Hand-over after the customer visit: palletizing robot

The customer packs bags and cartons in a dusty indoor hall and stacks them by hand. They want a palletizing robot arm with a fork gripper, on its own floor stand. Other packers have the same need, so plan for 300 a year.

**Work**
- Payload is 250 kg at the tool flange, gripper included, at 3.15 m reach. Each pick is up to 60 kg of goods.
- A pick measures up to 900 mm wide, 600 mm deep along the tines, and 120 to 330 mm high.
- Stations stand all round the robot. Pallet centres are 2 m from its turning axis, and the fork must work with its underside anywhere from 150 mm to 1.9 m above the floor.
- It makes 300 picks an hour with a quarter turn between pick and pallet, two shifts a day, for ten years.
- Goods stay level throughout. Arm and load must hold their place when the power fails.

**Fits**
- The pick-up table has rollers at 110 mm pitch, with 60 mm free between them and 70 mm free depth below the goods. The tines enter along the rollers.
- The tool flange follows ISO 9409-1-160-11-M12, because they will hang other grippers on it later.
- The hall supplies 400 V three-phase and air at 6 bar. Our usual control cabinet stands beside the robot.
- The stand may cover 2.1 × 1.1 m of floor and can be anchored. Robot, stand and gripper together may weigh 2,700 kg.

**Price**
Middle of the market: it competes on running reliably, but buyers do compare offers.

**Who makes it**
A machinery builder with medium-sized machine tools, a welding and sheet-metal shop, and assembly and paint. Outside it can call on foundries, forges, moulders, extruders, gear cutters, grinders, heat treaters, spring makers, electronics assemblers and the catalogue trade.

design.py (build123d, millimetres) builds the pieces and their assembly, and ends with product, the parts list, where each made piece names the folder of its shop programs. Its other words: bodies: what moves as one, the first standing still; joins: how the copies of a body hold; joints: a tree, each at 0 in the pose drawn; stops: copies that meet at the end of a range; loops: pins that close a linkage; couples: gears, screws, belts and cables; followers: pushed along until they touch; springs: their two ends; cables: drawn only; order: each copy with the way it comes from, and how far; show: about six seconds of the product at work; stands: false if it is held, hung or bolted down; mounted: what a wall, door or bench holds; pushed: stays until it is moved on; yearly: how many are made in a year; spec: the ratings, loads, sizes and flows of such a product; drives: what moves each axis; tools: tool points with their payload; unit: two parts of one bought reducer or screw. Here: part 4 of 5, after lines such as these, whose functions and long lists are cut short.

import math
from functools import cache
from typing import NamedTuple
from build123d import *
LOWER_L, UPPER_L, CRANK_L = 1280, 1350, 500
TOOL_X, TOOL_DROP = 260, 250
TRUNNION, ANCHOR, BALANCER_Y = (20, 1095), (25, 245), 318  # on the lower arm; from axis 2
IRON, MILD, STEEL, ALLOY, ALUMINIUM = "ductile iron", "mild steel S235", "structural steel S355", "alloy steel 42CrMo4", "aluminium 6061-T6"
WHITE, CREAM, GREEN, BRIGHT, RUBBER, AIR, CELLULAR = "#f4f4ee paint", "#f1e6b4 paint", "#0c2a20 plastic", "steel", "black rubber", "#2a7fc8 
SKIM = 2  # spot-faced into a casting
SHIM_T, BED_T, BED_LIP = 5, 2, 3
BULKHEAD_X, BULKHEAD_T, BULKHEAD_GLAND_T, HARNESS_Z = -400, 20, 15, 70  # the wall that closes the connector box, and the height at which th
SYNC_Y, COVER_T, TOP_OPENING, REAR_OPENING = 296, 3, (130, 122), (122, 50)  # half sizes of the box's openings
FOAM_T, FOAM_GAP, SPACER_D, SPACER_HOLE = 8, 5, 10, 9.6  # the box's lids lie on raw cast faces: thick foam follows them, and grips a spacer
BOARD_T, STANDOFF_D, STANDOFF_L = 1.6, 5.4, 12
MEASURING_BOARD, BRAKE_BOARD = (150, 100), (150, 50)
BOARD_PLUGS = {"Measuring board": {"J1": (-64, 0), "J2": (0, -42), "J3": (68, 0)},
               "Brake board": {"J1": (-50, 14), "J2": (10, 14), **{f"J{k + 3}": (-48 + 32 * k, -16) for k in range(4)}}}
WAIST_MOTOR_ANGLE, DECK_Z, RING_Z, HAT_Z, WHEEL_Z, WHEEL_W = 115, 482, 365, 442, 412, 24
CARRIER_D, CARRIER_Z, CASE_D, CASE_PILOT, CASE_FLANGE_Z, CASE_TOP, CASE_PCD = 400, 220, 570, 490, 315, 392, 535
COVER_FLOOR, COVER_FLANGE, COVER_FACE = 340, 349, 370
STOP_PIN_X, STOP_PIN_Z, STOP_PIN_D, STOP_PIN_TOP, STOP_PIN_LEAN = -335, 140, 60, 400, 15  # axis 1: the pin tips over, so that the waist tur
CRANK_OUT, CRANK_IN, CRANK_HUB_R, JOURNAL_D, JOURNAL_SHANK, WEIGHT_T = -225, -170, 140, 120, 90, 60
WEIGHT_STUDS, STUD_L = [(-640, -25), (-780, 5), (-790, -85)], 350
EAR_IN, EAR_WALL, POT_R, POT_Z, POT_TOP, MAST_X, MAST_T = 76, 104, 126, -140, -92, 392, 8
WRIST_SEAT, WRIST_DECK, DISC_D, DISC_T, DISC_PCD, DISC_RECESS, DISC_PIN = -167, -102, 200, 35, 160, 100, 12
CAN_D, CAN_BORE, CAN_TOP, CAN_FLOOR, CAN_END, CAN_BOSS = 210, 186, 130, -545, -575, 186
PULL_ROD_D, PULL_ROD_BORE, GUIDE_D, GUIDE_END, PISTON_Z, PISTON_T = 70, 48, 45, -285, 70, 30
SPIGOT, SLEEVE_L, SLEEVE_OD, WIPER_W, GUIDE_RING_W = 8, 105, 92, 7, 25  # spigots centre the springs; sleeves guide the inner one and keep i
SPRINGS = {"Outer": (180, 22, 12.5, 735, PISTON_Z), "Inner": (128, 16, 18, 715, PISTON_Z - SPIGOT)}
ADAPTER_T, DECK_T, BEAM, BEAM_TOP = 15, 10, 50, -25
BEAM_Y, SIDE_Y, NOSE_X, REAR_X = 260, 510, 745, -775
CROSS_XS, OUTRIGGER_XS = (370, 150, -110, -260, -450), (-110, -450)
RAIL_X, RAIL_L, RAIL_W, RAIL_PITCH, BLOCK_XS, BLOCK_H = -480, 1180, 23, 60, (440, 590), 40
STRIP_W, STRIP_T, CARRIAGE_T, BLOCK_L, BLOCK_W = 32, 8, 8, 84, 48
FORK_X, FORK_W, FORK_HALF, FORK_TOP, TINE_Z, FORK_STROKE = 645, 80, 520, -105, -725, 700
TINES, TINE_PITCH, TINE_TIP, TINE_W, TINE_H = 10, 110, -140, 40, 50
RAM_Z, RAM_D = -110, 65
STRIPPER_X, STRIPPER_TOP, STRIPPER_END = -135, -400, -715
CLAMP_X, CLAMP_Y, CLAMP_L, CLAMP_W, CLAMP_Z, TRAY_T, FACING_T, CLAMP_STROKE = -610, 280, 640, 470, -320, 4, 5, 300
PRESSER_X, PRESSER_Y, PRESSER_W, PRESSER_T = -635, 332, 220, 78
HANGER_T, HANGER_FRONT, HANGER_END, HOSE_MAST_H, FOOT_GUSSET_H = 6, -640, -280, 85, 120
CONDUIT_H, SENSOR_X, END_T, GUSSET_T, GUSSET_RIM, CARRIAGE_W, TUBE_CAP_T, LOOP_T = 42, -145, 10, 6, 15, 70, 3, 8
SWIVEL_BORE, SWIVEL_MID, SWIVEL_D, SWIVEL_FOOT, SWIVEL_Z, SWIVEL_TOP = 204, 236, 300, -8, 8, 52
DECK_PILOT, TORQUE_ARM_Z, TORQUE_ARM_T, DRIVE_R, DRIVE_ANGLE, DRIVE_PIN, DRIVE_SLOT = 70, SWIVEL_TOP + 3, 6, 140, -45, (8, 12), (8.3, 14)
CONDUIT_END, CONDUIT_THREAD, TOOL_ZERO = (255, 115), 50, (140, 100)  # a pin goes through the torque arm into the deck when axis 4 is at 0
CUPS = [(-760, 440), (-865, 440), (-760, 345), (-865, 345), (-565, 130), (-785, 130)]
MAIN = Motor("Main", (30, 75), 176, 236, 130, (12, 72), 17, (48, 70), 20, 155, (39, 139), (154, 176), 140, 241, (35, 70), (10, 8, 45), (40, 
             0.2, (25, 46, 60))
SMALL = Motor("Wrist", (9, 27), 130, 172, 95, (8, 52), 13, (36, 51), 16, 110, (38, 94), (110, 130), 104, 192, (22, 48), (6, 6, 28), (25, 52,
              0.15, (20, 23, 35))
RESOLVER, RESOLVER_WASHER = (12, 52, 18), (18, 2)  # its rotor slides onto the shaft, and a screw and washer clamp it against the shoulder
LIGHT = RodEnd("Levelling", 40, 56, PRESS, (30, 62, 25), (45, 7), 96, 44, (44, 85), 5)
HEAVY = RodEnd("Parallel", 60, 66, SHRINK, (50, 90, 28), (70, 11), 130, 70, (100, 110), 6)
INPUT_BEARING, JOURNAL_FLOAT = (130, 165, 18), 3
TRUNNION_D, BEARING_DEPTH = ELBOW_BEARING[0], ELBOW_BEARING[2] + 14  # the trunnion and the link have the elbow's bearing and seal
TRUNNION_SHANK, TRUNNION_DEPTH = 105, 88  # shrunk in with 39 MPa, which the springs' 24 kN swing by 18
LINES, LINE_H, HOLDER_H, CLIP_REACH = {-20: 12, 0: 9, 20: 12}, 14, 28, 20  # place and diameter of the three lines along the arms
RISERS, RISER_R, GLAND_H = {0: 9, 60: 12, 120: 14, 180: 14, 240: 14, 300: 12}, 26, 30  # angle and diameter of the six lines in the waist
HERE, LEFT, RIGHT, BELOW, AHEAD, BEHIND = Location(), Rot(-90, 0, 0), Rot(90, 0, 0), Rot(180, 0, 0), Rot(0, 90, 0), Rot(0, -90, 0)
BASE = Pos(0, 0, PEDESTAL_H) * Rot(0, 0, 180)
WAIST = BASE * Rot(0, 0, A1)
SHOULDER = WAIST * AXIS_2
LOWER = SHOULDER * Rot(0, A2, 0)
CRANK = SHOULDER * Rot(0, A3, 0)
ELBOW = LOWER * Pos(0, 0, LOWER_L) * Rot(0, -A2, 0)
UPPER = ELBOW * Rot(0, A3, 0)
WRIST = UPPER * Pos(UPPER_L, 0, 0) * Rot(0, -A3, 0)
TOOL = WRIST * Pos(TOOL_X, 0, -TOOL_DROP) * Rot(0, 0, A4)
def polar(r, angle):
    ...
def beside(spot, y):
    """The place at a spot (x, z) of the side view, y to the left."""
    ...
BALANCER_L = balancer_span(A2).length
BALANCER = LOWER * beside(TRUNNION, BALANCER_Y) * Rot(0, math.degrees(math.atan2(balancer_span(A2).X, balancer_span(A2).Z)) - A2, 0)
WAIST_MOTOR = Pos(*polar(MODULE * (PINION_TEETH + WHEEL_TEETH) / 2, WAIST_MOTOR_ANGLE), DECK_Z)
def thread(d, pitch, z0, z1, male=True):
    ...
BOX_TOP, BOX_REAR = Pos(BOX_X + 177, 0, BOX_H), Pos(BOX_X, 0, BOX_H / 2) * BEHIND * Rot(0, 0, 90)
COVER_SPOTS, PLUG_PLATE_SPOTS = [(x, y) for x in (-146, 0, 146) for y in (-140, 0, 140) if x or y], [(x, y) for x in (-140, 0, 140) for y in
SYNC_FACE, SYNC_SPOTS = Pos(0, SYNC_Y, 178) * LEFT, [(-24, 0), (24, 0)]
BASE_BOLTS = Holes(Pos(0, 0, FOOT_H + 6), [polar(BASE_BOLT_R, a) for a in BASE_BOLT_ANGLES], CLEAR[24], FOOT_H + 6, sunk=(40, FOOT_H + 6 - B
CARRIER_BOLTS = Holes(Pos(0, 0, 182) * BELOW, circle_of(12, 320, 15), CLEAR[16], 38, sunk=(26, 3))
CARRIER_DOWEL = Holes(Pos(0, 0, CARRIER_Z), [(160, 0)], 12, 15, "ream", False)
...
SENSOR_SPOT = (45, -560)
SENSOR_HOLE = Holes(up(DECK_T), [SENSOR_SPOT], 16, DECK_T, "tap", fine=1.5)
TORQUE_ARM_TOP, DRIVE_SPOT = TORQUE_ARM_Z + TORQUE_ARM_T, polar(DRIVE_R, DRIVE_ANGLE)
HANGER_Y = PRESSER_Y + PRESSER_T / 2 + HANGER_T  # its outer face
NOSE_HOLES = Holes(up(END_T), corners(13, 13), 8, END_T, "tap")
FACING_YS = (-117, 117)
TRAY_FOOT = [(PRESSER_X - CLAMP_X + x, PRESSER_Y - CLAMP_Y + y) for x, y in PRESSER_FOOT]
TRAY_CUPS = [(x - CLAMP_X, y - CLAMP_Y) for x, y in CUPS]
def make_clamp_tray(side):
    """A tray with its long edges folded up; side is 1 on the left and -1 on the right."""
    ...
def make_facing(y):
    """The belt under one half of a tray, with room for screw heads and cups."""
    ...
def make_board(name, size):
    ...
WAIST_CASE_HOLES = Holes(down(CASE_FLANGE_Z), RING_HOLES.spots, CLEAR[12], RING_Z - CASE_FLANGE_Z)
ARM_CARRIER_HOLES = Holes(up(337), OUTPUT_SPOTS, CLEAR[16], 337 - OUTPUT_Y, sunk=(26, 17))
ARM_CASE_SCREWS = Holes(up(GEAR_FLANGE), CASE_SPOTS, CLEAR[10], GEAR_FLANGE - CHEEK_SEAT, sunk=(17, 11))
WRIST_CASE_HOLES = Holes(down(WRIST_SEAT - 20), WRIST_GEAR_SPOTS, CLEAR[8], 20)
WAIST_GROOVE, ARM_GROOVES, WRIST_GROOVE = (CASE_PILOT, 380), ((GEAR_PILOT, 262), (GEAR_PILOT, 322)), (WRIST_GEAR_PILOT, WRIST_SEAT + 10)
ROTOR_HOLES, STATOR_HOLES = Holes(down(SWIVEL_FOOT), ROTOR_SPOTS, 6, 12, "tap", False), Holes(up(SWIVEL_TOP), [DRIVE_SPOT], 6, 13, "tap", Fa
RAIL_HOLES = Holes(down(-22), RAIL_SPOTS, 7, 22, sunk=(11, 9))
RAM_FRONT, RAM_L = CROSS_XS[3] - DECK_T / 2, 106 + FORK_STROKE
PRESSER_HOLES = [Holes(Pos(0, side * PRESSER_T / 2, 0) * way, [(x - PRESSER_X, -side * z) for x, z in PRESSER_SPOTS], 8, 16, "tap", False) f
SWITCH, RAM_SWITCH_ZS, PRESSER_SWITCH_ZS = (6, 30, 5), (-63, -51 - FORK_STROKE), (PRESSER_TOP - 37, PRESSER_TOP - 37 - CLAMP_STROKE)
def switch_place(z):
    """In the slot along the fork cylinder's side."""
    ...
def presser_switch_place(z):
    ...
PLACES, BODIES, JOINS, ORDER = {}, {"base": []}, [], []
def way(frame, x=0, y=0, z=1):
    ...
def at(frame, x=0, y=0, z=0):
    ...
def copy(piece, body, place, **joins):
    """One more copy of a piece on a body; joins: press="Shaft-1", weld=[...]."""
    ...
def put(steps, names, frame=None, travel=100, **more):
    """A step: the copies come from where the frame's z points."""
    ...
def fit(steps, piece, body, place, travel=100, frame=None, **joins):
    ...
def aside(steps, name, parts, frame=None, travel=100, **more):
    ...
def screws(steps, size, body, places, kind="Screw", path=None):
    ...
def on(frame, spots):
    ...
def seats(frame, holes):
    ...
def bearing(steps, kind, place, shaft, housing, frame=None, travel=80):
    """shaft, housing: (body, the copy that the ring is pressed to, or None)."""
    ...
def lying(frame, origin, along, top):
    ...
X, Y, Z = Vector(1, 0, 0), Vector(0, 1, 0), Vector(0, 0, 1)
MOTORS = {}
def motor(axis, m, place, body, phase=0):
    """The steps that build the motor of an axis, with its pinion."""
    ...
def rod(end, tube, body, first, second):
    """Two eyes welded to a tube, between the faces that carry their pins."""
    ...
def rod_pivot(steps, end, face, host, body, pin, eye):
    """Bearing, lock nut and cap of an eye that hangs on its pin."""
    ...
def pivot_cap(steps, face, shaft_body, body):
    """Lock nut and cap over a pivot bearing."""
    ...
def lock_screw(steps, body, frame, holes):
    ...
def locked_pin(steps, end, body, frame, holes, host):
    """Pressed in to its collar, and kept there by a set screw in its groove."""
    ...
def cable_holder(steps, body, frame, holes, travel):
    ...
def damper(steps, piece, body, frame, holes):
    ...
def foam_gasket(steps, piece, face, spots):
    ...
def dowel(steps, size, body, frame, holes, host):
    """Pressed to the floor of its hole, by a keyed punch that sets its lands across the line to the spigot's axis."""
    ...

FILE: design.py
put(ORDER, [copy("Seat shim", "base", BASE * Rot(0, 0, angle) * Pos(SHIM_R, 0, -SHIM_T)) for angle in SHIM_ANGLES], HERE, 10)

# Base and waist; the reducer's carrier is screwed on from below, through the top plate
waist, gearing, base_steps = [], [], []
base = put(base_steps, copy("Base", "base", BASE))
fit(base_steps, "Cable tube", "base", BASE, 40, press=base)
dowel(base_steps, "12x25", "base", BASE, CARRIER_DOWEL, base)
fit(base_steps, "Oil plug", "base", seats(BASE, BASE_DRAIN)[0], 200)
screws(base_steps, "M6x12", "base", seats(BASE, BASE_EARTH))
STOP_PIVOT, GLAND = BASE * Pos(STOP_PIN_X, 0, STOP_PIN_Z), BASE * BULKHEAD
stop_pin = fit(base_steps, "Stop pin", "stop pin", STOP_PIVOT * Rot(-STOP_PIN_LEAN, 0, 0), 130)
screws(base_steps, "M16x130", "base", seats(BASE, STOP_PIVOT_HOLES[0]), "Sealing screw", [way(GLAND, z=155), way(BASE, z=100)])
put(base_steps, copy("Bulkhead gland", "base", GLAND), path=[way(GLAND, z=40), way(BASE, z=190)])
screws(base_steps, "M6x25", "base", on(GLAND * up(BULKHEAD_GLAND_T), BULKHEAD_HOLES.spots), path=[way(GLAND, z=40), way(BASE, z=190)])
aside(ORDER, "base", base_steps, HERE, 40)
screws(ORDER, "M24x90", "base", seats(BASE, BASE_BOLTS))
frame = put(waist, copy("Frame", "frame", WAIST))
for holes in STOP_HOLES:
    damper(waist, "Axis damper", "frame", WAIST, holes)
for holes in CHEEK_DOWELS.values():
    dowel(waist, "10x35", "frame", WAIST, holes, frame)
WHEEL_PLACE = WAIST * Rot(0, 0, WAIST_MOTOR_ANGLE)
waist_input = put(gearing, copy("Waist input gear", "waist wheel", WHEEL_PLACE))
wheel = fit(gearing, "Waist wheel", "waist wheel", WHEEL_PLACE * up(WHEEL_Z), 60)
screws(gearing, "M8x25", "waist wheel", seats(WHEEL_PLACE * up(WHEEL_Z), WHEEL_HOLES))
bearing(gearing, "Wheel bearing", WAIST * up(HAT_Z), ("waist wheel", waist_input), ("frame", None), travel=30)
bearing(gearing, "Input bearing", WAIST * up(CASE_TOP - INPUT_BEARING[2]), ("waist wheel", waist_input), ("base", None), WAIST * BELOW, 100)
aside(waist, "waist wheel", gearing, WAIST * BELOW, 120)
reducer = []
put(reducer, [copy("Waist reducer case", "frame", WAIST), waist_carrier := copy("Waist reducer carrier", "base", BASE)])
fit(reducer, "Waist O-ring", "frame", WAIST * up(WAIST_GROOVE[1]), 20)
fit(reducer, "Sump O-ring", "base", BASE * up(CARRIER_Z + 0.9), 10, BASE * BELOW)
aside(waist, "waist reducer", reducer, WAIST * BELOW, 110)
screws(waist, "M12x70", "frame", seats(WAIST, WAIST_CASE_HOLES))
aside(ORDER, "waist", waist, HERE, 290)
screws(ORDER, "M16x60", "base", seats(BASE, CARRIER_BOLTS), path=[(0, 0, -480), (1600, 0, 0)])
fit(ORDER, "Tube seal", "frame", WAIST * down(DECK_Z), 30, WAIST, press=frame)
fit(ORDER, "Oil plug", "frame", seats(WAIST, DECK_PLUG)[0], 20)
fit(ORDER, "Waist gland", "frame", WAIST * TUBE_SEAT.face, 30)
screws(ORDER, "M6x16", "frame", seats(WAIST * up(6), GLAND_HOLES))
cable_holder(ORDER, "frame", WAIST, FRAME_HOLDER, 20)
fit(ORDER, "Cable clip", "frame", WAIST * CLIP_HOLE.face, 10)
screws(ORDER, "M6x12", "frame", [WAIST * CLIP_HOLE.face * up(6)], "Button screw")
aside(ORDER, "motor 1", motor(1, MAIN, WAIST * WAIST_MOTOR * Rot(0, 0, -90), "frame", WAIST_MOTOR_ANGLE + 90), HERE, 100)
screws(ORDER, "M12x40", "frame", seats(WAIST * up(MAIN.flange), DECK_HOLES))
anchor_pin = locked_pin(ORDER, HEAVY, "frame", WAIST, ANCHOR_HOLES, frame)
horn_pin = locked_pin(ORDER, LIGHT, "frame", WAIST, HORN_HOLES, frame)

# Lower arm and crank, between their two drives
arms, crank_steps = [], []
lower_arm = put(arms, copy("Lower arm", "lower arm", LOWER))
crank = put(crank_steps, copy("Crank", "crank", CRANK))
journal = fit(crank_steps, "Journal", "crank", CRANK * CRANK_JOURNAL_SEAT.face, 70, press=crank)
bearing(crank_steps, "Journal bearing", CRANK * CRANK_JOURNAL_SEAT.face, ("crank", journal), ("lower arm", None), travel=55)
crank_pin = locked_pin(crank_steps, HEAVY, "crank", CRANK, CRANK_PIN_HOLES, crank)
dowel(crank_steps, "12x30", "crank", CRANK, CRANK_DOWEL, crank)
dowel(arms, "12x30", "lower arm", LOWER, HUB_DOWEL, lower_arm)
for holes in FOLD_HOLES:
    damper(arms, "Arm damper", "lower arm", LOWER, holes)
aside(arms, "crank", crank_steps, CRANK * RIGHT, 130)
cones = []
for seat, body in ((HEAD_SEATS[1], "upper arm"), (HEAD_SEATS[-1], "upper arm"), (TRUNNION_SEATS[1], "balancer")):
    cones.append(bearing(arms, "Elbow bearing", LOWER * seat.face * up(-BEARING_DEPTH), (body, None), ("lower arm", lower_arm))[0])
    fit(arms, "Elbow seal", "lower arm", LOWER * seat.face * down(0), 20, LOWER * seat.face, press=lower_arm)
    if seat is HEAD_SEATS[1]:
        fit(arms, "Elbow spacer", "upper arm", UPPER * RIGHT, 170)
        fit(arms, "Elbow sleeve", "upper arm", UPPER * LEFT, 25)
*elbow_cones, trunnion_cone = cones
fit(arms, "Grease nipple", "lower arm", LOWER * ELBOW_GREASE[0].face, 10)
for holes in LOWER_HOLDERS:
    cable_holder(arms, "lower arm", LOWER, holes, 80)
carriers = {}
for axis, side, body, link_frame in ((2, 1, "lower arm", LOWER), (3, -1, "crank", CRANK)):
    drive, reducer = SHOULDER * SIDES[side], []
    carriers[axis] = copy("Arm reducer carrier", body, link_frame * SIDES[side])
    put(reducer, [copy("Arm reducer case", "frame", drive), carriers[axis]])
    for (_, z), end in zip(ARM_GROOVES, (drive * BELOW, drive)):
        fit(reducer, "Arm O-ring", "frame", drive * up(z), 40, end)
    aside(ORDER, f"reducer {axis}", reducer, drive, 130)
    screws(ORDER, "M10x45", "frame", seats(drive, ARM_CASE_SCREWS))
    if axis == 2:
        aside(ORDER, "arms", arms, path=[way(LOWER, 0, -7, 0), way(SHOULDER, 1450, 0, 390)])
    screws(ORDER, "M16x130", body, seats(link_frame * SIDES[side], ARM_CARRIER_HOLES), "Sealing screw")
    fit(ORDER, "Gear cover", "frame", drive, 40)
    screws(ORDER, "M12x100", "frame", seats(drive, GEAR_COVER_HOLES[0]))
    put(ORDER, [copy("Oil plug", "frame", place) for place in seats(drive, GEAR_COVER_HOLES[2])], drive, 20)
    aside(ORDER, f"motor {axis}", motor(axis, MAIN, drive * up(COVER_FACE) * Rot(0, 0, 90 + 90 * side), "frame"), drive, 120)
    screws(ORDER, "M12x35", "frame", seats(drive * up(MAIN.flange), GEAR_COVER_HOLES[1]))

# Parallel rod, upper arm and counterweights
TAIL_FACE, TAIL = UPPER * CRANK_PIN_SEAT.face, UPPER * Pos(-CRANK_L, 0, 0) * LEFT
steps, (low_eye, (tail_eye, tail_place)) = rod(HEAVY, "Parallel rod tube", "parallel rod", CRANK * CRANK_PIN_SEAT.face, TAIL_FACE)
tail_cone, _ = bearing(steps, "Parallel bearing", TAIL_FACE * up(rod_bearing_z(HEAVY)), ("upper arm", None), ("parallel rod", tail_eye), travel=60)
fit(steps, "Tail ring", "parallel rod", tail_place * up(HEAVY.width / 2), 25)
screws(steps, "M6x16", "parallel rod", seats(tail_place * up(HEAVY.width / 2), rod_cap_holes(HEAVY)))
fit(steps, "Tail sleeve", "upper arm", TAIL, 40)
aside(ORDER, "parallel rod", steps, CRANK * LEFT, 80)
rod_pivot(ORDER, HEAVY, CRANK * CRANK_PIN_SEAT.face, "crank", "parallel rod", crank_pin, low_eye)
steps = []
upper_arm = put(steps, copy("Upper arm", "upper arm", UPPER))
for holes in UPPER_HOLDERS:
    cable_holder(steps, "upper arm", UPPER, holes, 200)
aside(ORDER, "upper arm", steps, path=[way(UPPER, 0, SKIM + 1, 0), way(UPPER, 0, 0, 260)])
elbow_shaft = fit(ORDER, "Elbow shaft", "upper arm", UPPER * RIGHT, 350, press=[upper_arm, *elbow_cones])
fit(ORDER, "Lock nut M75", "upper arm", UPPER * LEFT * up(ELBOW_NUT_Y), 25)
fit(ORDER, "Tail pin", "upper arm", TAIL, 200, TAIL * BELOW, press=[upper_arm, tail_cone])
fit(ORDER, "Lock nut M45", "upper arm", TAIL * up(TAIL_NUT_Y), 25)
for y, side in ((CRANK_IN, 1), (CRANK_OUT, -1)):
    for layer in (0.5, 1.5):
        fit(ORDER, "Counterweight", "crank", CRANK * Pos(0, y + side * layer * WEIGHT_T, 0), 20, CRANK * SIDES[side])
put(ORDER, [copy("Weight stud", "crank", CRANK * beside(spot, (CRANK_IN + CRANK_OUT - STUD_L) / 2) * RIGHT) for spot in WEIGHT_STUDS], CRANK * RIGHT, STUD_L)
for y, side in ((CRANK_IN + 2 * WEIGHT_T, 1), (CRANK_OUT - 2 * WEIGHT_T, -1)):
    put(ORDER, [copy("Nut M20", "crank", CRANK * beside(spot, y) * SIDES[side]) for spot in WEIGHT_STUDS], CRANK * SIDES[side], 30)

# Wrist
wrist = fit(ORDER, "Wrist housing", "wrist", WRIST, 200, UPPER * AHEAD)
wrist_shaft = fit(ORDER, "Wrist shaft", "upper arm", UPPER * Pos(UPPER_L, 0, 0) * RIGHT, 280, press=upper_arm)
lock_screw(ORDER, "upper arm", UPPER, WRIST_LOCK)
for seat in EAR_SEATS.values():
    fit(ORDER, "Wrist seal", "wrist", WRIST * seat.face * down(-40), 60, WRIST * seat.face, press=wrist)
    bearing(ORDER, "Pivot bearing", WRIST * seat.face * up(-30), ("upper arm", wrist_shaft), ("wrist", wrist))
    pivot_cap(ORDER, WRIST * seat.face, "upper arm", "wrist")
POT, reducer, wrist_drive = WRIST * Pos(TOOL_X, 0, 0), [], []
put(reducer, [copy("Wrist reducer case", "wrist", POT), wrist_carrier := copy("Wrist reducer carrier", "tool", TOOL * up(TOOL_DROP))])
fit(reducer, "Wrist O-ring", "wrist", POT * up(WRIST_GROOVE[1]), 30)
put(wrist_drive, copy("Wrist gear cover", "wrist", POT))
aside(wrist_drive, "reducer 4", reducer, POT * BELOW, 50)
screws(wrist_drive, "M8x35", "wrist", seats(POT, WRIST_CASE_HOLES))
put(wrist_drive, [copy("Wrist oil plug", "wrist", place) for place in seats(POT, WRIST_COVER_HOLES[3])], POT, 15)
aside(ORDER, "wrist drive", wrist_drive, POT * BELOW, 60)
screws(ORDER, "M10x45", "wrist", seats(POT, WRIST_COVER_HOLES[0]))
aside(ORDER, "motor 4", motor(4, SMALL, POT * up(WRIST_DECK) * Rot(0, 0, -90), "wrist"), POT, 420)
screws(ORDER, "M8x30", "wrist", seats(POT * up(SMALL.flange), WRIST_COVER_HOLES[2]))
tool_disc = fit(ORDER, "Tool disc", "tool", TOOL, 20, TOOL * BELOW)
screws(ORDER, "M12x30", "tool", seats(TOOL, TOOL_DISC_HOLES[0]))
dowel(ORDER, "12x35", "tool", TOOL, TOOL_DISC_HOLES[2], tool_disc)

# Levelling linkage
wrist_pin = locked_pin(ORDER, LIGHT, "wrist", WRIST, WRIST_PIN_HOLES, wrist)
steps, upper_eyes = rod(LIGHT, "Upper rod tube", "upper rod", ELBOW * LINK_FRONT.face, WRIST * WRIST_PIN_SEAT.face)
aside(ORDER, "upper rod", steps, WRIST * RIGHT, 70)
rod_pivot(ORDER, LIGHT, WRIST * WRIST_PIN_SEAT.face, "wrist", "upper rod", wrist_pin, upper_eyes[1])
steps = []
link = put(steps, copy("Link", "link", ELBOW))
link_pins = [locked_pin(steps, LIGHT, "link", ELBOW, holes, link) for holes in LINK_PIN_HOLES]
bearing(steps, "Elbow bearing", ELBOW * LINK_SEATS[0].face * up(-BEARING_DEPTH), ("upper arm", elbow_shaft), ("link", link))
fit(steps, "Elbow seal", "link", ELBOW * LINK_SEATS[0].face * down(0), 20, ELBOW * LINK_SEATS[0].face, press=link)
aside(ORDER, "link", steps, ELBOW * RIGHT, 140)
bearing(ORDER, "Pivot bearing", ELBOW * LINK_SEATS[1].face * up(-30), ("upper arm", elbow_shaft), ("link", link))
pivot_cap(ORDER, ELBOW * LINK_SEATS[1].face, "upper arm", "link")
rod_pivot(ORDER, LIGHT, ELBOW * LINK_FRONT.face, "link", "upper rod", link_pins[0], upper_eyes[0])
steps, lower_eyes = rod(LIGHT, "Lower rod tube", "lower rod", WAIST * HORN_SEAT.face, ELBOW * LINK_REAR.face)
aside(ORDER, "lower rod", steps, ELBOW * RIGHT, 70)
rod_pivot(ORDER, LIGHT, WAIST * HORN_SEAT.face, "frame", "lower rod", horn_pin, lower_eyes[0])
rod_pivot(ORDER, LIGHT, ELBOW * LINK_REAR.face, "link", "lower rod", link_pins[1], lower_eyes[1])

# Balancer: the trunnion pin goes into the warmed housing, down to the floor of its bore; the cylinder is closed under a press
steps, pull_rod, cap = [], [], []
can = put(steps, copy("Balancer housing", "balancer", BALANCER))
trunnion = fit(steps, "Trunnion pin", "balancer", BALANCER * Pos(0, -BALANCER_Y, 0) * RIGHT, TRUNNION_DEPTH + 10, press=[can, trunnion_cone])
lock_screw(steps, "balancer", BALANCER, CAN_LOCK)
fit(steps, "Guide ring", "balancer", BALANCER * up(CAN_END + WIPER_W), 40, BALANCER * BELOW, press=can)
fit(steps, "Rod wiper", "balancer", BALANCER * down(CAN_END + WIPER_W), 15, press=can)
fit(steps, "Grease nipple", "balancer", BALANCER * CAN_GREASE_SEAT.face, 15)
fit(steps, "Clamp ring", "balancer", BALANCER * CAN_GUIDE.face, 10)
screws(steps, "M6x16", "balancer", seats(BALANCER * up(-6), CAN_RING_HOLES))
bar = put(pull_rod, copy("Balancer rod", "balancer rod", BALANCER))
ANCHOR_EYE = lying(BALANCER, (0, 0, -BALANCER_L), Z, Y)
anchor_eye = fit(pull_rod, "Parallel eye", "balancer rod", ANCHOR_EYE, 20, BALANCER * BELOW, weld=bar)
for depth in (140, 30):
    fit(pull_rod, "Guide bush", "balancer rod", BALANCER * up(ROD_TOP - depth), depth + 5, press=bar)

aside(steps, "balancer rod", pull_rod, BALANCER * BELOW, 700)
for k in (2, 1, 0):
    fit(steps, "Spring sleeve", "balancer rod", BALANCER * up(ROD_SHOULDER - k * SLEEVE_L), 400, press=bar)
springs = {fit(steps, f"{name} spring", "balancer", BALANCER * up(CAN_FLOOR), 700): sizes[-1] for name, sizes in SPRINGS.items()}
fit(steps, "Piston", "balancer rod", BALANCER * up(PISTON_Z), 70)
lid = put(cap, copy("Balancer cap", "balancer", BALANCER * up(CAN_TOP)))
fit(cap, "Guide tube", "balancer", lying(BALANCER, (0, 0, GUIDE_END), Z, Y), 30, BALANCER * BELOW, weld=lid)
aside(steps, "balancer cap", cap, BALANCER, 430)
screws(steps, "M8x25", "balancer", seats(BALANCER * up(CAN_TOP), BALANCER_CAP_HOLES))
fit(steps, "Breather plug", "balancer", BALANCER * up(CAN_TOP + CAN_CAP_T), 15)
screws(steps, "M12x16", "balancer", seats(BALANCER * up(CAN_TOP), JACK_HOLES), "Set screw")
aside(ORDER, "balancer", steps, LOWER * LEFT, 280)
bearing(ORDER, "Pivot bearing", LOWER * TRUNNION_SEATS[-1].face * up(-30), ("balancer", trunnion), ("lower arm", lower_arm))
pivot_cap(ORDER, LOWER * TRUNNION_SEATS[-1].face, "balancer", "lower arm")
rod_pivot(ORDER, HEAVY, WAIST * ANCHOR_SEAT.face, "frame", "balancer rod", anchor_pin, (anchor_eye, ANCHOR_EYE))

# Connector box: boards, battery, brake buttons and sockets
LID, PLUGS = (BASE * face * up(FOAM_GAP) for face in (BOX_TOP, BOX_REAR))
steps = []
cover = put(steps, copy("Base cover", "base", LID))
put(steps, [copy("Standoff", "base", LID * Pos(x, y, COVER_T) * BELOW, press=cover) for x, y in STANDOFF_SPOTS], LID, 15)
put(steps, [copy("Brake button", "base", place) for place in on(LID * up(COVER_T), BUTTON_SPOTS)], LID, 30)
put(steps, [copy("Panel nut M16", "base", place * BELOW) for place in on(LID, BUTTON_SPOTS)], LID * BELOW, 30)
BOARDS = {name: LID * place * down(COVER_T - STANDOFF_L) for name, place in BOARD_PLACES.items()}
for name, place in BOARDS.items():
    fit(steps, name, "base", place, 10)
    screws(steps, "M3x8", "base", on(place * up(BOARD_T), BOARD_SPOTS[name]))
fit(steps, "Battery pack", "base", LID * Pos(*BATTERY_SPOT) * BELOW, 10)
screws(steps, "M6x12", "base", on(LID * Pos(*BATTERY_SPOT, COVER_T), BOX_SPOTS), "Button screw")
foam_gasket(ORDER, "Cover gasket", BASE * BOX_TOP, COVER_SPOTS)
aside(ORDER, "base cover", steps, LID, 60)
screws(ORDER, "M6x20", "base", on(LID * up(COVER_T), COVER_SPOTS))
steps = []
put(steps, copy("Connector plate", "base", PLUGS))
fit(steps, "Power socket", "base", PLUGS * Pos(*POWER_SPOT, COVER_T), 25)
screws(steps, "M4x10", "base", seats(PLUGS * up(5), POWER_HOLES))
for name, (x, y, d) in SOCKETS.items():
    fit(steps, name, "base", PLUGS * Pos(x, y, COVER_T), 25)
    fit(steps, f"Panel nut M{d}", "base", PLUGS * Pos(x, y) * BELOW, 25)
screws(steps, "M6x16", "base", [PLUGS * Pos(*EARTH_SPOT, COVER_T)])
fit(steps, "Nut M6", "base", PLUGS * Pos(*EARTH_SPOT) * BELOW, 20)
foam_gasket(ORDER, "Plate gasket", BASE * BOX_REAR, PLUG_PLATE_SPOTS)
aside(ORDER, "connector plate", steps, PLUGS, 40)
screws(ORDER, "M6x20", "base", on(PLUGS * up(COVER_T), PLUG_PLATE_SPOTS))
fit(ORDER, "Calibration plate", "base", BASE * SYNC_FACE, 10)
screws(ORDER, "M8x20", "base", on(BASE * SYNC_FACE * up(6), SYNC_SPOTS))

# Gripper frame and stripper: MIG welded. Both rails lie waxed in one jig, parallel and level, and are pressed into the fresh epoxy; their screws are tightened once it has set
gripper, weldment, MID = [], [], BEAM_TOP - BEAM / 2
UNDER, SWIVEL = TOOL * BELOW, POT * up(-TOOL_DROP)
rear_beam = put(weldment, copy("Rear beam", "tool", lying(TOOL, (REAR_X, -SIDE_Y - BEAM / 2, MID), Y, Z)))
mains = {side: fit(weldment, "Main beam", "tool", TOOL * Pos(REAR_X + BEAM / 2, side * BEAM_Y, MID), 60, weld=rear_beam) for side in SIDES}
crosses = {x: fit(weldment, "Cross tube", "tool", lying(TOOL, (x, BEAM / 2 - BEAM_Y, MID), Y, Z), 60, weld=list(mains.values())) for x in CROSS_XS}
posts, strips = {}, {}
for side in SIDES:
    side_beam = fit(weldment, "Side beam", "tool", TOOL * Pos(REAR_X + BEAM / 2, side * SIDE_Y, MID), 60, weld=rear_beam)
    outriggers = [fit(weldment, "Outrigger", "tool", lying(TOOL, (x, side * (BEAM_Y + BEAM / 2), MID), Y * side, Z), 60, weld=[mains[side], side_beam]) for x in OUTRIGGER_XS]
    strips[side] = fit(weldment, "Rail strip", "tool", TOOL * Pos(RAIL_X, side * BEAM_Y, BEAM_LOW - STRIP_T / 2), 20, UNDER, weld=mains[side])
    fit(weldment, "Nose plate", "tool", lying(TOOL, (NOSE_X - END_T, side * BEAM_Y, MID), Y, X), 20, weld=mains[side])
    hanger = fit(weldment, "Clamp hanger", "tool", TOOL * Pos(0, side * (HANGER_Y - HANGER_T / 2) + HANGER_T / 2, 0) * RIGHT, 60, UNDER, weld=[outriggers[1], rear_beam])
    for x, beams in ((REAR_X + (BEAM + HANGER_T) / 2, [side_beam, rear_beam]), (HANGER_FRONT - HANGER_T / 2, [side_beam])):
        fit(weldment, "Hanger rib", "tool", lying(TOOL, (x - side * HANGER_T / 2, side * HANGER_Y, 0), Y * side, X * side), 260, UNDER, weld=[hanger, *beams])
    posts[side] = fit(weldment, "Stripper post", "tool", lying(TOOL, (STRIPPER_X, side * SIDE_Y, STRIPPER_END), Z, Y), 20, UNDER, weld=side_beam)
    for place, tube in ((Pos(REAR_X, side * (SIDE_Y + BEAM / 2), MID) * SIDES[side], rear_beam), (Pos(OUTRIGGER_XS[0] + BEAM / 2, side * SIDE_Y, MID) * AHEAD, side_beam),
                        (Pos(STRIPPER_X, side * SIDE_Y, STRIPPER_END) * BELOW, posts[side])):
        fit(weldment, "Tube cap", "tool", TOOL * place, 10, weld=tube)
    for ahead in (1, -1):
        fit(weldment, "Post gusset", "tool", lying(TOOL, (STRIPPER_X + ahead * BEAM / 2, side * SIDE_Y + 3 * ahead, BEAM_LOW), X * ahead, -Y * ahead), 20, UNDER, weld=[posts[side], side_beam])
    if side > 0:
        fit(weldment, "Hose mast", "tool", TOOL * Pos(-120, SIDE_Y + 20, BEAM_TOP) * RIGHT, 20, TOOL, weld=side_beam)
rails = [fit(weldment, "Stripper rail", "tool", lying(TOOL, (STRIPPER_X, BEAM / 2 - SIDE_Y, z), Y, Z), 60, TOOL * AHEAD, weld=list(posts.values())) for z in (STRIPPER_TOP - 15, STRIPPER_END + 15)]
stile = fit(weldment, "Stripper stile", "tool", lying(TOOL, (STRIPPER_X, 0, STRIPPER_END + 30), Z, Y), 60, TOOL * AHEAD, weld=rails)
SENSOR_TAB = lying(TOOL, (SENSOR_X, 0, 0), Y, X)
fit(weldment, "Sensor tab", "tool", SENSOR_TAB, 60, weld=stile)
STRIPPER = lying(TOOL, (STRIPPER_X - BEAM / 2 - 1.5, 0, 0), Y, X)
fit(weldment, "Stripper panel", "tool", STRIPPER, 20, TOOL * BEHIND, weld=rails)
fit(weldment, "Cylinder bracket", "tool", lying(TOOL, (RAM_FRONT, 0, 0), Y, X), 20, UNDER, weld=crosses[CROSS_XS[3]])
fit(weldment, "Cylinder cradle", "tool", lying(TOOL, (REAR_X - 3, 0, 0), Y, X), 20, UNDER, weld=rear_beam)
fit(weldment, "Deck plate", "tool", TOOL * up(BEAM_TOP), 20, weld=[*mains.values(), crosses[CROSS_XS[1]], crosses[CROSS_XS[2]]])
SHELF = TOOL * Pos(VALVE_X, 0, BEAM_LOW - SHELF_T)
fit(weldment, "Valve shelf", "tool", SHELF, 20, UNDER, weld=[crosses[CROSS_XS[0]], crosses[CROSS_XS[1]]])
aside(gripper, "gripper frame", weldment)
steps = []
put(steps, copy("Tool adapter", "tool", TOOL))
put(steps, [copy("Swivel rotor", "tool", TOOL), copy("Swivel stator", "wrist", SWIVEL)], TOOL, 20)
screws(steps, "M6x16", "tool", on(TOOL * down(ROTOR_SCREW_Z), ROTOR_SPOTS))
aside(gripper, "swivel", steps, TOOL, 20)
fit(gripper, "Valve island", "tool", SHELF * up(SHELF_T), 70)
screws(gripper, "M6x12", "tool", on(SHELF * BELOW, VALVE_SPOTS), "Button screw")
fit(gripper, "Load sensor", "tool", seats(SENSOR_TAB, SENSOR_HOLE)[0], 25)
for side in SIDES:
    RAIL = TOOL * Pos(RAIL_X, side * BEAM_Y, RAIL_Z)
    put(gripper, copy("Rail bed", "tool", RAIL, glue=strips[side]), in_place="poured")
    from_ahead = [way(TOOL, 0, 0, -130), way(TOOL, 1300, 0, 0)]
    put(gripper, copy("Guide rail", "tool", RAIL), path=from_ahead)
    screws(gripper, "M6x25", "tool", seats(RAIL, RAIL_HOLES), path=from_ahead)
    for x in BLOCK_XS:
        fit(gripper, "Guide carriage", "fork", RAIL * Pos(x - RAIL_X, 0, 0), NOSE_X + 50 - x, TOOL * AHEAD)
    NOSE = lying(TOOL, (NOSE_X, side * BEAM_Y, 0), Y, X)
    fit(gripper, "End plate", "tool", NOSE, 10)
    screws(gripper, "M8x20", "tool", on(NOSE * Pos(0, MID, END_T), NOSE_HOLES.spots))
    BUFFER = TOOL * Pos(NOSE_X, side * BEAM_Y, -160)
    fit(gripper, "Buffer", "tool", BUFFER * BEHIND, 25)
    fit(gripper, "Nut M8", "tool", BUFFER * AHEAD * up(END_T), 15)

# Fork: MIG welded; it is bedded in epoxy on the four waxed carriages, on their rails, so that its screws draw none of them askew
fork, beds, FORK_MID = [], [], FORK_X + FORK_W / 2
tine_beam = put(fork, copy("Tine beam", "fork", lying(TOOL, (FORK_MID, -FORK_HALF, TINE_Z + 20), Y, Z)))
for k in range(TINES):
    TINE = lying(TOOL, (FORK_X + FORK_W - 30, (k - (TINES - 1) / 2) * TINE_PITCH, TINE_Z - TINE_H / 2), -X, Z)
    tine = fit(fork, "Tine", "fork", TINE, 20, UNDER, weld=tine_beam)
    fit(fork, "Tine cap", "fork", TINE * Pos(TUBES["Tine"].length, 0, 0) * Rot(0, 90 + TUBES["Tine"].bevels[1], 0), 10, weld=tine)
fork_posts = [fit(fork, "Fork post", "fork", lying(TOOL, (FORK_MID, side * (FORK_HALF - 20), TINE_Z + 40), Z, Y), 20, TOOL, weld=tine_beam) for side in SIDES]
for side, post in zip(SIDES, fork_posts):
    fit(fork, "Foot gusset", "fork", TOOL * Pos(0, side * (FORK_HALF - 40 - GUSSET_T / 2) + GUSSET_T / 2, 0) * RIGHT, 60, TOOL, weld=[post, tine_beam])
fork_beam = fit(fork, "Fork beam", "fork", lying(TOOL, (FORK_MID, 40 - FORK_HALF, FORK_BEAM_TOP - 30), Y, Z), 100, weld=fork_posts)
for side, post in zip(SIDES, fork_posts):
    POST_TOP = TOOL * Pos(FORK_MID, side * (FORK_HALF - 20), FORK_TOP)
    post_cap = fit(fork, "Post cap", "fork", POST_TOP, 20, weld=post)
    fit(fork, "Lifting loop", "fork", POST_TOP * Pos(0, LOOP_T / 2, TUBE_CAP_T) * RIGHT, 20, TOOL, weld=post_cap)
    fit(fork, "Post cap", "fork", TOOL * Pos(FORK_MID, side * FORK_HALF, TINE_Z + 20) * SIDES[side], 20, weld=tine_beam)
    plate = fit(fork, "Carriage plate", "fork", TOOL * Pos(0, side * BEAM_Y, FORK_BEAM_TOP), 20, weld=fork_beam)
    for edge in (CARRIAGE_W / 2, GUSSET_T - CARRIAGE_W / 2):
        fit(fork, "Carriage gusset", "fork", TOOL * Pos(0, side * BEAM_Y + edge, FORK_BEAM_TOP) * RIGHT, 80, UNDER, weld=[plate, fork_beam])
    beds += [copy("Carriage bed", "fork", TOOL * Pos(x, side * BEAM_Y, FORK_BEAM_TOP + CARRIAGE_T), glue=plate) for x in BLOCK_XS]
LUG = lying(TOOL, (FORK_X + FORK_W, 0, 0), Y, X)
fit(fork, "Rod lug", "fork", LUG, 20, weld=fork_beam)
put(fork, beds, in_place="poured")
aside(gripper, "fork", fork, UNDER, 120)
for side in SIDES:
    screws(gripper, "M6x16", "fork", on(TOOL * Pos(0, side * BEAM_Y, FORK_BEAM_TOP) * BELOW, BLOCK_SPOTS), path=[way(TOOL, 0, 0, -100), way(TOOL, 0, side * 400, 0)])
RAM = TOOL * Pos(RAM_FRONT, 0, RAM_Z) * AHEAD
ram = put(gripper, [copy("Fork cylinder barrel", "tool", RAM), copy("Fork cylinder rod", "fork", RAM)], RAM * BELOW, 1600)
screws(gripper, "M8x20", "tool", on(RAM * up(DECK_T), RAM_SPOTS), path=[way(TOOL, 300, 0, 0), way(TOOL, 0, 0, -200), way(TOOL, 0, 650, 0)])
fit(gripper, "Nut M16", "fork", LUG * Pos(0, RAM_Z, DECK_T), 30)
for z in RAM_SWITCH_ZS:
    fit(gripper, "Cylinder switch", "tool", RAM * switch_place(z), 10, clamp=ram[0])

# Top clamps
pressers = {}
for side, name in ((1, "left"), (-1, "right")):
    PRESSER, TRAY, body, steps = TOOL * Pos(PRESSER_X, side * PRESSER_Y, 0), TOOL * Pos(CLAMP_X, side * CLAMP_Y, CLAMP_Z), f"{name} clamp", []
    pressers[name] = put(gripper, [copy("Clamp cylinder body", "tool", PRESSER), copy("Clamp cylinder slide", body, PRESSER)], UNDER, 420)
    screws(gripper, "M8x20", "tool", [place * up(HANGER_T) for place in seats(PRESSER, PRESSER_HOLES[side < 0])])
    for z in PRESSER_SWITCH_ZS:
        fit(gripper, "Cylinder switch", "tool", PRESSER * presser_switch_place(z), 10, clamp=pressers[name][0])
    tray = put(steps, copy(f"{name.title()} clamp tray", body, TRAY))
    for piece, y in zip(("Inner facing", "Outer facing"), FACING_YS):
        fit(steps, piece, body, TRAY * Pos(0, side * y, 0) * (up(-FACING_T) if side > 0 else BELOW), 10, UNDER, glue=tray)
    cups = on(TRAY, [(x, side * y) for x, y in TRAY_CUPS])
    put(steps, [copy("Suction cup", body, place) for place in cups], UNDER, 30)
    put(steps, [copy("Nut M10", body, place * up(TRAY_T)) for place in cups], TOOL, 20)
    aside(gripper, body, steps, UNDER, 60)
    screws(gripper, "M8x16", body, [place * BELOW for place in on(TRAY, [(x, side * y) for x, y in TRAY_FOOT])], "Button screw")
aside(ORDER, "gripper", gripper, UNDER, 120)
screws(ORDER, "M12x45", "tool", on(TOOL * down(BEAM_TOP), DISC_SPOTS), path=[way(TOOL, 0, 0, -260), way(TOOL, 0, 650, 0)])

# Conduit mast: MIG welded to the torque arm
MAST, TORQUE_ARM, mast = WRIST * MAST_FACE, SWIVEL * up(TORQUE_ARM_Z), []
mast_plate = put(mast, copy("Conduit mast", "wrist", MAST))
fit(mast, "Torque arm", "wrist", TORQUE_ARM, 10, SWIVEL * BELOW, weld=mast_plate)
fit(mast, "Conduit fitting", "wrist", TORQUE_ARM * Pos(*CONDUIT_END, TORQUE_ARM_T), 20)
fit(mast, f"Panel nut M{CONDUIT_THREAD}", "wrist", TORQUE_ARM * Pos(*CONDUIT_END) * BELOW, 15)
fit(mast, "Conduit clamp", "wrist", MAST * Pos(*MAST_CLAMP, MAST_T), 10)
screws(mast, "M6x16", "wrist", on(MAST * Pos(*MAST_CLAMP) * BELOW, CLAMP_SPOTS))
fit(mast, "Connector box", "wrist", MAST * Pos(*MAST_BOX) * BELOW, 10)
screws(mast, "M6x16", "wrist", on(MAST * Pos(*MAST_BOX, MAST_T), BOX_SPOTS))
aside(ORDER, "mast", mast, MAST, 80)
screws(ORDER, "M8x20", "wrist", on(MAST * up(MAST_T), MAST_SPOTS))
put(ORDER, copy("Shoulder screw", "wrist", seats(SWIVEL, STATOR_HOLES)[0]), path=[way(SWIVEL, 0, 0, 25), way(SWIVEL, 0, -700, 0)])


# ---------------------------------------------------------------- cables and hoses
def cable(d, finish, *legs, bend=5):
    """Legs (body, frame, corners...); each corner is rounded to bend diameters, or as far as its neighbours leave room."""
    bodies, points = zip(*[(body, Vector(at(frame, *spot))) for body, frame, *spots in legs for spot in spots])
    runs = [end - start for start, end in zip(points, points[1:])]
    wanted = [0, *(bend * d * math.tan(math.radians(a.get_angle(b)) / 2) for a, b in zip(runs, runs[1:])), 0]
    share = [min(1, (run.length - 1) / (first + second or 1)) for run, first, second in zip(runs, wanted, wanted[1:])]
    through = [(bodies[0], points[0], runs[0])]
    for k in range(1, len(runs)):
        reach = wanted[k] * min(share[k - 1], share[k])
        through += [(bodies[k], points[k] - runs[k - 1].normalized() * reach, runs[k - 1]), (bodies[k], points[k] + runs[k].normalized() * reach, runs[k])]
    through.append((bodies[-1], points[-1], runs[-1]))
    return {"d": d, "finish": finish, "through": [[body, tuple(point), tuple(run.normalized())] for body, point, run in through]}


def behind(socket, dx=0, dy=0, run=60):
    """From the back of a socket into the connector box."""
    x, y = POWER_SPOT if socket == "Power socket" else SOCKETS[socket][:2]
    return "base", PLUGS, (x + dx, y + dy, COVER_T - 16), (x + dx, y + dy, -run)


def riser(socket, angle, dx=0):
    """From a socket through the bulkhead gland, round a loose loop in the base and up the cable tube to the waist gland; the twist of axis 1 spreads over 1.4 m."""
    x, y = polar(RISER_R, angle)
    bight = [(BULKHEAD_X - 90, -y), (BULKHEAD_X - 16, -y), (BULKHEAD_X + BULKHEAD_T + 1, -y), (-300, -y), (-120, -210 - y), (195 + y, -210 - y), (195 + y, y), (x, y)]
    return [behind(socket, dx, 0, 90), ("base", BASE, *[(*spot, HARNESS_Z + x) for spot in bight]), ("frame", WAIST, (x, y, DECK_Z), (x, y, DECK_Z + GLAND_H + 2), (x, y, 575))]


def along_arms(y):
    """With a bight under the shoulder for axis 2, and a loop in the upper arm's hump for the elbow."""
    held = lambda holes, *xs: [at(holes.face, x, 0, LINE_H) for x in xs]
    turret = [(95, 0, 575), *held(FRAME_HOLDER, -60, -11, 11, 285), (500, 0, 610)]
    lower = [*held(LOWER_HOLDERS[0], 110, 11, -11, -85), (100, 0, 220), *held(LOWER_HOLDERS[1], 100, -11, -62), (200, 0, 1150)]
    upper = [(150, 0, 50), (90, 0, 116), (10, 0, 116), *held(UPPER_HOLDERS[0], -250, 60), (680, 0, 92), *held(UPPER_HOLDERS[1], -80, 11, 62), (1160, 0, 210)]
    across = Pos(0, y, 0)
    return [("frame", WAIST * across, *turret), ("lower arm", LOWER * across, *lower), ("upper arm", UPPER * across, *upper)]


def to_mast(y, box_y, z):
    """With a bight between the wrist's walls, to the connector box."""
    return "wrist", WRIST, (85, y, 65), (170, y, 65), (195, box_y, z), (MAST_X - 50, box_y, z)


def plug(axis, run=90):
    return MOTORS[axis]["body"], MOTORS[axis]["socket"], (0, 0, run), (0, 0, -10)


def motor_leads(axis, m):
    """From the socket to the windings and their thermistor, the brake, the resolver and the earth screw."""
    body, place, y, z = MOTORS[axis]["body"], MOTORS[axis]["place"], 8 - m.side / 2, m.end - 19
    duct, brake_y, earth = -m.brake[1] / 2 - 4.5, 8 - m.brake[1] / 2, motor_earth(m).spots[0]
    return [cable(4 if m is MAIN else 2.5, "orange rubber", (body, place, (-1, y, z), (-1, duct, z), (-1, duct, m.stack[1] + 12))),
            cable(1.5, "white rubber", (body, place, (2.2, y, z - 3), (2.2, duct, z - 3), (2.2, duct, m.stack[1] + 12))),
            cable(2, "red rubber", (body, place, (4, y, z), (12, brake_y, z), (12, brake_y, m.wall[1] + m.brake[2]))),
            cable(2.5, "grey rubber", (body, place, (-4, y, z), (-4, 0.3 - RESOLVER[1] / 2, z))),
            cable(2.5, "green rubber", (body, place, (4, y, z - 4), (4, duct + 3, z - 4), (*earth, z - 4), (*earth, m.wall[1] + 4)))]


def header(board, name, rise=40, pin=0):
    """Into a plug on a board; pin: a single lead's place, from the plug's middle."""
    return "base", BOARDS[board] * Pos(0, pin, 0), (*BOARD_PLUGS[board][name], rise), (*BOARD_PLUGS[board][name], BOARD_T + 8)


def island_port(side, x, reach):
    """From so far out, into the side of the valve island."""
    return (x, side * reach, ISLAND_PORT_Z), (x, side * ISLAND_HALF, ISLAND_PORT_Z)


def to_valves(y):
    """Over the deck plate, beside the swivel."""
    x = VALVE_X - 115 + abs(y) / 2
    return "tool", TOOL, (-170, y, -8), (x, y, -8), *island_port(math.copysign(1, y), x, abs(y))


def clamp_lines(side, body):
    """The two air lines to a clamp's cylinder, the vacuum line to its cups with slack for the stroke, and the leads of its two switches."""
    cups, stud, face = [(x, side * y) for x, y in CUPS], CLAMP_Z + 18, PRESSER_X + PRESSER_W / 2
    here = lambda *spots: [(x, side * y, z) for x, y, z in spots]
    chain = [cups[k] for k in (0, 1, 3, 2, 5, 4)]
    air = [here((VALVE_X + 46 - 12 * k, 244 - 12 * k, -9), (-94 - 12 * k, 244 - 12 * k, -9), (-94 - 12 * k, 410 - 6 * k, -9), (-116 - 26 * k, 516 - 10 * k, 45 + 25 * k), (-240, 526 - 12 * k, -19),
                (-730 + 6 * k, 526 - 12 * k, -19), (-842 + 14 * k, 436 - 8 * k, 10), (-842 + 14 * k, PRESSER_Y - 15 + 30 * k, 50), (face - PRESSER_W, PRESSER_Y - 15 + 30 * k, 50)) for k in (0, 1)]
    vacuum = here((VALVE_X + 20, 220, -11), (-118, 220, -11), (-118, 398, -11), (-168, 494, 90), (-240, 500, -21), (-700, 500, -21), (-700, 440, -21),
                  (-700, 440, -110), (-520, 440, -130), (-520, 440, -200))
    return [*[cable(10, RUBBER, ("tool", TOOL, *island_port(side, line[0][0], 135)[::-1], *line), bend=3.5) for line in air],
            cable(6, RUBBER, ("tool", TOOL, *island_port(side, VALVE_X + 20, 150)[::-1], *vacuum), (body, TOOL, (*chain[0], stud + 80), (*chain[0], stud))),
            *[cable(6, RUBBER, (body, TOOL, (*a, stud), (*a, stud + 35), (*b, stud + 35), (*b, stud))) for a, b in zip(chain, chain[1:])],
            *[cable(3, "grey rubber", ("tool", TOOL, *here((face, PRESSER_Y, z), (face + run, PRESSER_Y, z), (face + run, y, z), (face + run, y, -8))), to_valves(side * y))
              for z, run, y in zip(PRESSER_SWITCH_ZS, (25, 40), (200, 210))]]


def conduit(z, dx=0):
    """From that height under the clamp on the mast, over the top, to the fitting on the torque arm; a line inside it goes on to the swivel's outer ring."""
    (x, y), start, port = CONDUIT_END, MAST_X + MAST_T + CONDUIT_H, SWIVEL_Z + 16
    onward = [(x + dx, y, port), (*polar(SWIVEL_D / 2, math.degrees(math.atan2(y, x)) - dx), port)] * bool(dx)
    return ("wrist", WRIST, (start, 0, z), (start, 0, 385)), ("wrist", SWIVEL, (325 + dx, 310, 635), (x + dx, y, 230), (x + dx, y, TORQUE_ARM_TOP + 4), *onward)


def from_swivel(y, x):
    """From the swivel's inner ring to the valve island."""
    port = (SWIVEL_FOOT + SWIVEL_Z) / 2
    return "tool", TOOL, (math.sqrt(SWIVEL_MID ** 2 / 4 - y ** 2), y, port), (155, y, port), (x - 18, y, -20), (x, y, -20)


# Supply, all from the control cabinet, which holds the rectifier, the four drives and the two contactors of the stop circuit:
#   power socket: three phases for each motor from its drive, 400 V, 17 A rated and 43 A peak on 70 A contacts (axis 4: 6 and 18 A on 40 A contacts), and earth
#   signal socket: 24 V, 0.6 A and the RS-485 link of the measuring board, whose turn counters the battery's 7.2 V keeps alive;
#                  24 V, 4 A for the brakes, cut by the stop circuit, and 24 V for the release buttons
#   tool socket: 24 V, 2 A and the field bus of the valve island; air bulkhead: 6 bar. Both reach the gripper through the swivel, which turns without end
# Each motor has one hybrid cable: 4 x 2.5 mm2 (axis 4: 4 x 1.5), a brake pair, a thermistor pair and three screened resolver pairs. The pairs are parted off behind the power socket:
#   resolvers and thermistors 1 to 4 go to J2 of the measuring board, which excites and reads them, and sends angles and temperatures to the drives 10000 times a second;
#   brakes 1 to 4 go to J2 of the brake board, whose buttons release them one by one
# The valve island drives the fork cylinder, both clamp cylinders and the cups, and reads the six cylinder switches and the load sensor.
CABLES = [
    cable(14, RUBBER, *riser("Power socket", 120, -39), ("frame", WAIST, (-205, 70, 555), (-295, 181, 600)), plug(1), bend=4),
    cable(14, RUBBER, *riser("Power socket", 180, -13), ("frame", WAIST, (-215, 50, 535), (-335, 130, 640), (-240, 310, 700), (-100, 360, 570), *[at(CLIP_HOLE.face, x, -CLIP_REACH, 11) for x in (-80, -11, 11, 75)], (230, 450, 465)), plug(2, 190), bend=7),
    cable(14, RUBBER, *riser("Power socket", 240, 13), ("frame", WAIST, (290, -130, 505), (290, -450, 505)), plug(3, 140)),
    cable(12, RUBBER, *riser("Power socket", 300, 39), *along_arms(-20), ("wrist", WRIST, (75, -15, 240)), plug(4, 75)),
    cable(9, RUBBER, *riser("Tool socket", 0), *along_arms(0), to_mast(35, 62, 190)),
    cable(12, AIR, *riser("Air bulkhead", 60), *along_arms(20), to_mast(55, 82, 160)),
    *motor_leads(1, MAIN), *motor_leads(2, MAIN), *motor_leads(3, MAIN), *motor_leads(4, SMALL),
    cable(9, "grey rubber", behind("Power socket", 0, -12, 70), header("Measuring board", "J2", 55)),
    cable(7, "grey rubber", behind("Signal socket", -4), header("Measuring board", "J1", 50)),
    *[cable(1.3, colour, ("base", LID * Pos(*BATTERY_SPOT), (0, 12 * pole, -26), (0, 12 * pole, -49)), header("Measuring board", "J3", 40, -1.25 * pole))
      for pole, colour in ((1, "red rubber"), (-1, RUBBER))],
    cable(6, "red rubber", behind("Signal socket", 4, 0, 45), header("Brake board", "J1")),
    cable(7, "red rubber", behind("Power socket", 26, -12, 80), header("Brake board", "J2", 50)),
    *[cable(3, "red rubber", ("base", LID, (*spot, COVER_T - 22), (*spot, -44)), header("Brake board", f"J{k + 3}", 35)) for k, spot in enumerate(BUTTON_SPOTS)],
    cable(5, "green rubber", behind("Power socket", 51, -12, 35), ("base", PLUGS, (*EARTH_SPOT, -35), (*EARTH_SPOT, COVER_T - 16))),
    cable(5, "green rubber", ("base", PLUGS, (*EARTH_SPOT, COVER_T - 16), (*EARTH_SPOT, -60)), ("base", seats(BASE, BASE_EARTH)[0], (0, 0, 55), (0, 0, 6))),
    cable(45, "black plastic", *conduit(130), bend=3.3),
    cable(9, RUBBER, ("wrist", WRIST, (MAST_X - 25, 100, 120), (MAST_X - 25, 160, 120), (470, 150, 30)), *conduit(30, -8), bend=16.5),
    cable(12, AIR, ("wrist", WRIST, (MAST_X - 25, 100, 100), (MAST_X - 25, 170, 100), (470, 165, -10)), *conduit(-10, 8), bend=12.4),
    cable(9, RUBBER, from_swivel(-64, VALVE_X - 50)), cable(12, AIR, from_swivel(60, VALVE_X - 21)),
    *[cable(8, AIR, ("tool", TOOL, (x, y / 10, RAM_Z + RAM_D / 2), (x, y / 10, -8), (x + 70, y, -8)), to_valves(y)) for x, y in ((RAM_FRONT - 40, 135), (RAM_FRONT - RAM_L + 20, -135))],
    *[cable(3, "grey rubber", ("tool", TOOL, (RAM_FRONT + z, -RAM_D / 2, RAM_Z), (RAM_FRONT + z, y, RAM_Z), (RAM_FRONT + z, y, -8)), to_valves(y)) for z, y in zip(RAM_SWITCH_ZS, (-150, -160))],
    cable(4, "grey rubber", ("tool", SENSOR_TAB, (*SENSOR_SPOT, DECK_T + 30), (*SENSOR_SPOT, 72), (SENSOR_SPOT[0], -260, 72), (150, -150, -60), (150, -8, -60)), to_valves(150)),
    *clamp_lines(1, "left clamp"), *clamp_lines(-1, "right clamp"),
]


# ---------------------------------------------------------------- the made pieces that share a way of building
def make_main_motor_housing():
    return make_motor_housing(MAIN)


def make_main_motor_flange():
    return make_motor_flange(MAIN)


def make_main_motor_shaft():
    return make_motor_shaft(MAIN)


def make_main_lid_gasket():
    return make_lid_gasket(MAIN)


def make_main_motor_lid():
    return make_motor_lid(MAIN)


def make_wrist_motor_housing():
    return make_motor_housing(SMALL)


def make_wrist_motor_flange():
    return make_motor_flange(SMALL)


def make_wrist_motor_shaft():
    return make_motor_shaft(SMALL)


def make_wrist_lid_gasket():
    return make_lid_gasket(SMALL)


def make_wrist_motor_lid():
    return make_motor_lid(SMALL)

def make_cable_tube():
    return make_turned(CABLE_TUBE)


def make_gear_cover():
    return make_turned(GEAR_COVER, *GEAR_COVER_HOLES)


def make_wrist_gear_cover():
    return make_turned(WRIST_COVER, *WRIST_COVER_HOLES)


def make_tool_disc():
    return make_turned(TOOL_DISC, *TOOL_DISC_HOLES)


def make_tool_adapter():
    return make_turned(TOOL_ADAPTER, *TOOL_ADAPTER_HOLES)


def make_levelling_pin():
    return make_turned(rod_pin(LIGHT))


def make_levelling_eye():
    return make_eye(LIGHT)


def make_levelling_cap():
    return make_turned(rod_cap(LIGHT), rod_cap_holes(LIGHT))


def make_parallel_pin():
    return make_turned(rod_pin(HEAVY))


def make_parallel_eye():
    return make_eye(HEAVY)


def make_parallel_cap():
    return make_turned(rod_cap(HEAVY), rod_cap_holes(HEAVY))


def make_tail_ring():
    return make_turned(TAIL_RING, rod_cap_holes(HEAVY))


def make_elbow_shaft():
    return make_turned(ELBOW_SHAFT, puller_hole(ELBOW_SHAFT))


def make_wrist_shaft():
    return make_turned(WRIST_SHAFT)


def make_trunnion_pin():
    return make_turned(TRUNNION_PIN)


def make_tail_pin():
    return make_turned(TAIL_PIN, puller_hole(TAIL_PIN))


def make_elbow_sleeve():
    return make_turned(ELBOW_SLEEVE)


def make_elbow_spacer():
    return make_turned(ELBOW_SPACER)


def make_tail_sleeve():
    return make_turned(TAIL_SLEEVE)


def make_journal():
    return make_turned(JOURNAL)


def make_pivot_cap():
    return make_turned(PIVOT_CAP, PIVOT_CAP_HOLES, PIVOT_CAP_NIPPLE)


def make_stop_pin():
    return make_turned(STOP_PIN, STOP_PIN_HOLE)


def make_balancer_cap():
    return make_turned(BALANCER_CAP, BALANCER_CAP_HOLES, BREATHER_HOLE, JACK_HOLES)


def make_balancer_rod():
    return make_turned(PULL_ROD)


def make_piston():
    return make_turned(PISTON, PISTON_HOLES)


def make_outer_spring():
    return make_spring(*SPRINGS["Outer"])


def make_spring_sleeve():
    return make_turned(SPRING_SLEEVE)


def make_inner_spring():
    return make_spring(*SPRINGS["Inner"])


def make_pedestal_leg():
    return make_tube(TUBES["Pedestal leg"])


def make_pedestal_post():
    return make_tube(TUBES["Pedestal post"])


def make_tail_leg():
    return make_tube(TUBES["Tail leg"])


def make_top_side_beam():
    return make_tube(TUBES["Top side beam"])


def make_top_cross_beam():
    return make_tube(TUBES["Top cross beam"])


def make_long_rib():
    return make_tube(TUBES["Long rib"])


def make_cross_rib():
    return make_tube(TUBES["Cross rib"])


def make_side_sill():
    return make_tube(TUBES["Side sill"])


def make_tail_sill():
    return make_tube(TUBES["Tail sill"])


def make_cross_sill():
    return make_tube(TUBES["Cross sill"])


def make_brace():
    return make_tube(TUBES["Brace"])


def make_main_beam():
    return make_tube(TUBES["Main beam"], MAIN_BEAM_HOLES)


def make_cross_tube():
    return make_tube(TUBES["Cross tube"])


def make_outrigger():
    return make_tube(TUBES["Outrigger"])


def make_side_beam():
    return make_tube(TUBES["Side beam"])


def make_rear_beam():
    return make_tube(TUBES["Rear beam"])


def make_stripper_post():
    return make_tube(TUBES["Stripper post"])


def make_stripper_rail():
    return make_tube(TUBES["Stripper rail"])


def make_stripper_stile():
    return make_tube(TUBES["Stripper stile"])


def make_fork_beam():
    return make_tube(TUBES["Fork beam"])


def make_fork_post():
    return make_tube(TUBES["Fork post"])


def make_tine_beam():
    return make_tube(TUBES["Tine beam"])


def make_tine():
    return make_tube(TUBES["Tine"])


def make_parallel_rod_tube():
    return make_rod_tube(TUBES["Parallel rod tube"])


def make_lower_rod_tube():
    return make_rod_tube(TUBES["Lower rod tube"])


def make_upper_rod_tube():
    return make_rod_tube(TUBES["Upper rod tube"])


def make_guide_tube():
    return make_tube(TUBES["Guide tube"])


def make_left_clamp_tray():
    return make_clamp_tray(1)


def make_right_clamp_tray():
    return make_clamp_tray(-1)


def make_inner_facing():
    return make_facing(FACING_YS[0])


def make_outer_facing():
    return make_facing(FACING_YS[1])


def make_measuring_board():
    return make_board("Measuring board", MEASURING_BOARD)


def make_brake_board():
    return make_board("Brake board", BRAKE_BOARD)


# ---------------------------------------------------------------- the parts list
STANDARDS = {"Screw": "ISO4762", "Button screw": "ISO7380", "Set screw": "ISO4026"}


def made(name, material, finish, turned=None):
    threads = {"threads": [thread(abs(d), pitch, z0, z1, d > 0) for d, pitch, z0, z1 in turned.threads]} if turned else {}
    return {name: {"folder": name.lower().replace(" ", "_"), "material": material, "finish": finish, **threads}}


def bought(name, finish=None, grams=None, **more):
    return {"bought": name, **({"finish": finish, "grams": grams} if finish else {}), **more}


PIECES = {
    **made("Base", IRON, WHITE),
    **made("Frame", IRON, WHITE),
    **made("Lower arm", IRON, WHITE),
    **made("Upper arm", IRON, WHITE),
    **made("Crank", IRON, WHITE),
    **made("Link", IRON, WHITE),
    **made("Wrist housing", IRON, WHITE),
    **made("Balancer housing", IRON, WHITE),
    **made("Counterweight", "cast iron", WHITE),
    **made("Main motor housing", "aluminium A356", WHITE),
    **made("Main motor flange", ALUMINIUM, WHITE),
    **made("Main motor shaft", "steel C45", BRIGHT),
    **made("Main lid gasket", "rubber NBR", RUBBER),
    **made("Main motor lid", "aluminium 5052-H32", WHITE),
    **made("Wrist motor housing", "aluminium A356", WHITE),
    **made("Wrist motor flange", ALUMINIUM, WHITE),
    **made("Wrist motor shaft", "steel C45", BRIGHT),
    **made("Wrist lid gasket", "rubber NBR", RUBBER),
    **made("Wrist motor lid", "aluminium 5052-H32", WHITE),
    **made("Waist pinion", "case-hardening steel 16MnCr5", BRIGHT),
    **made("Waist wheel", ALLOY, BRIGHT),
    **made("Cable tube", STEEL, BRIGHT),
    **made("Gear cover", IRON, WHITE),
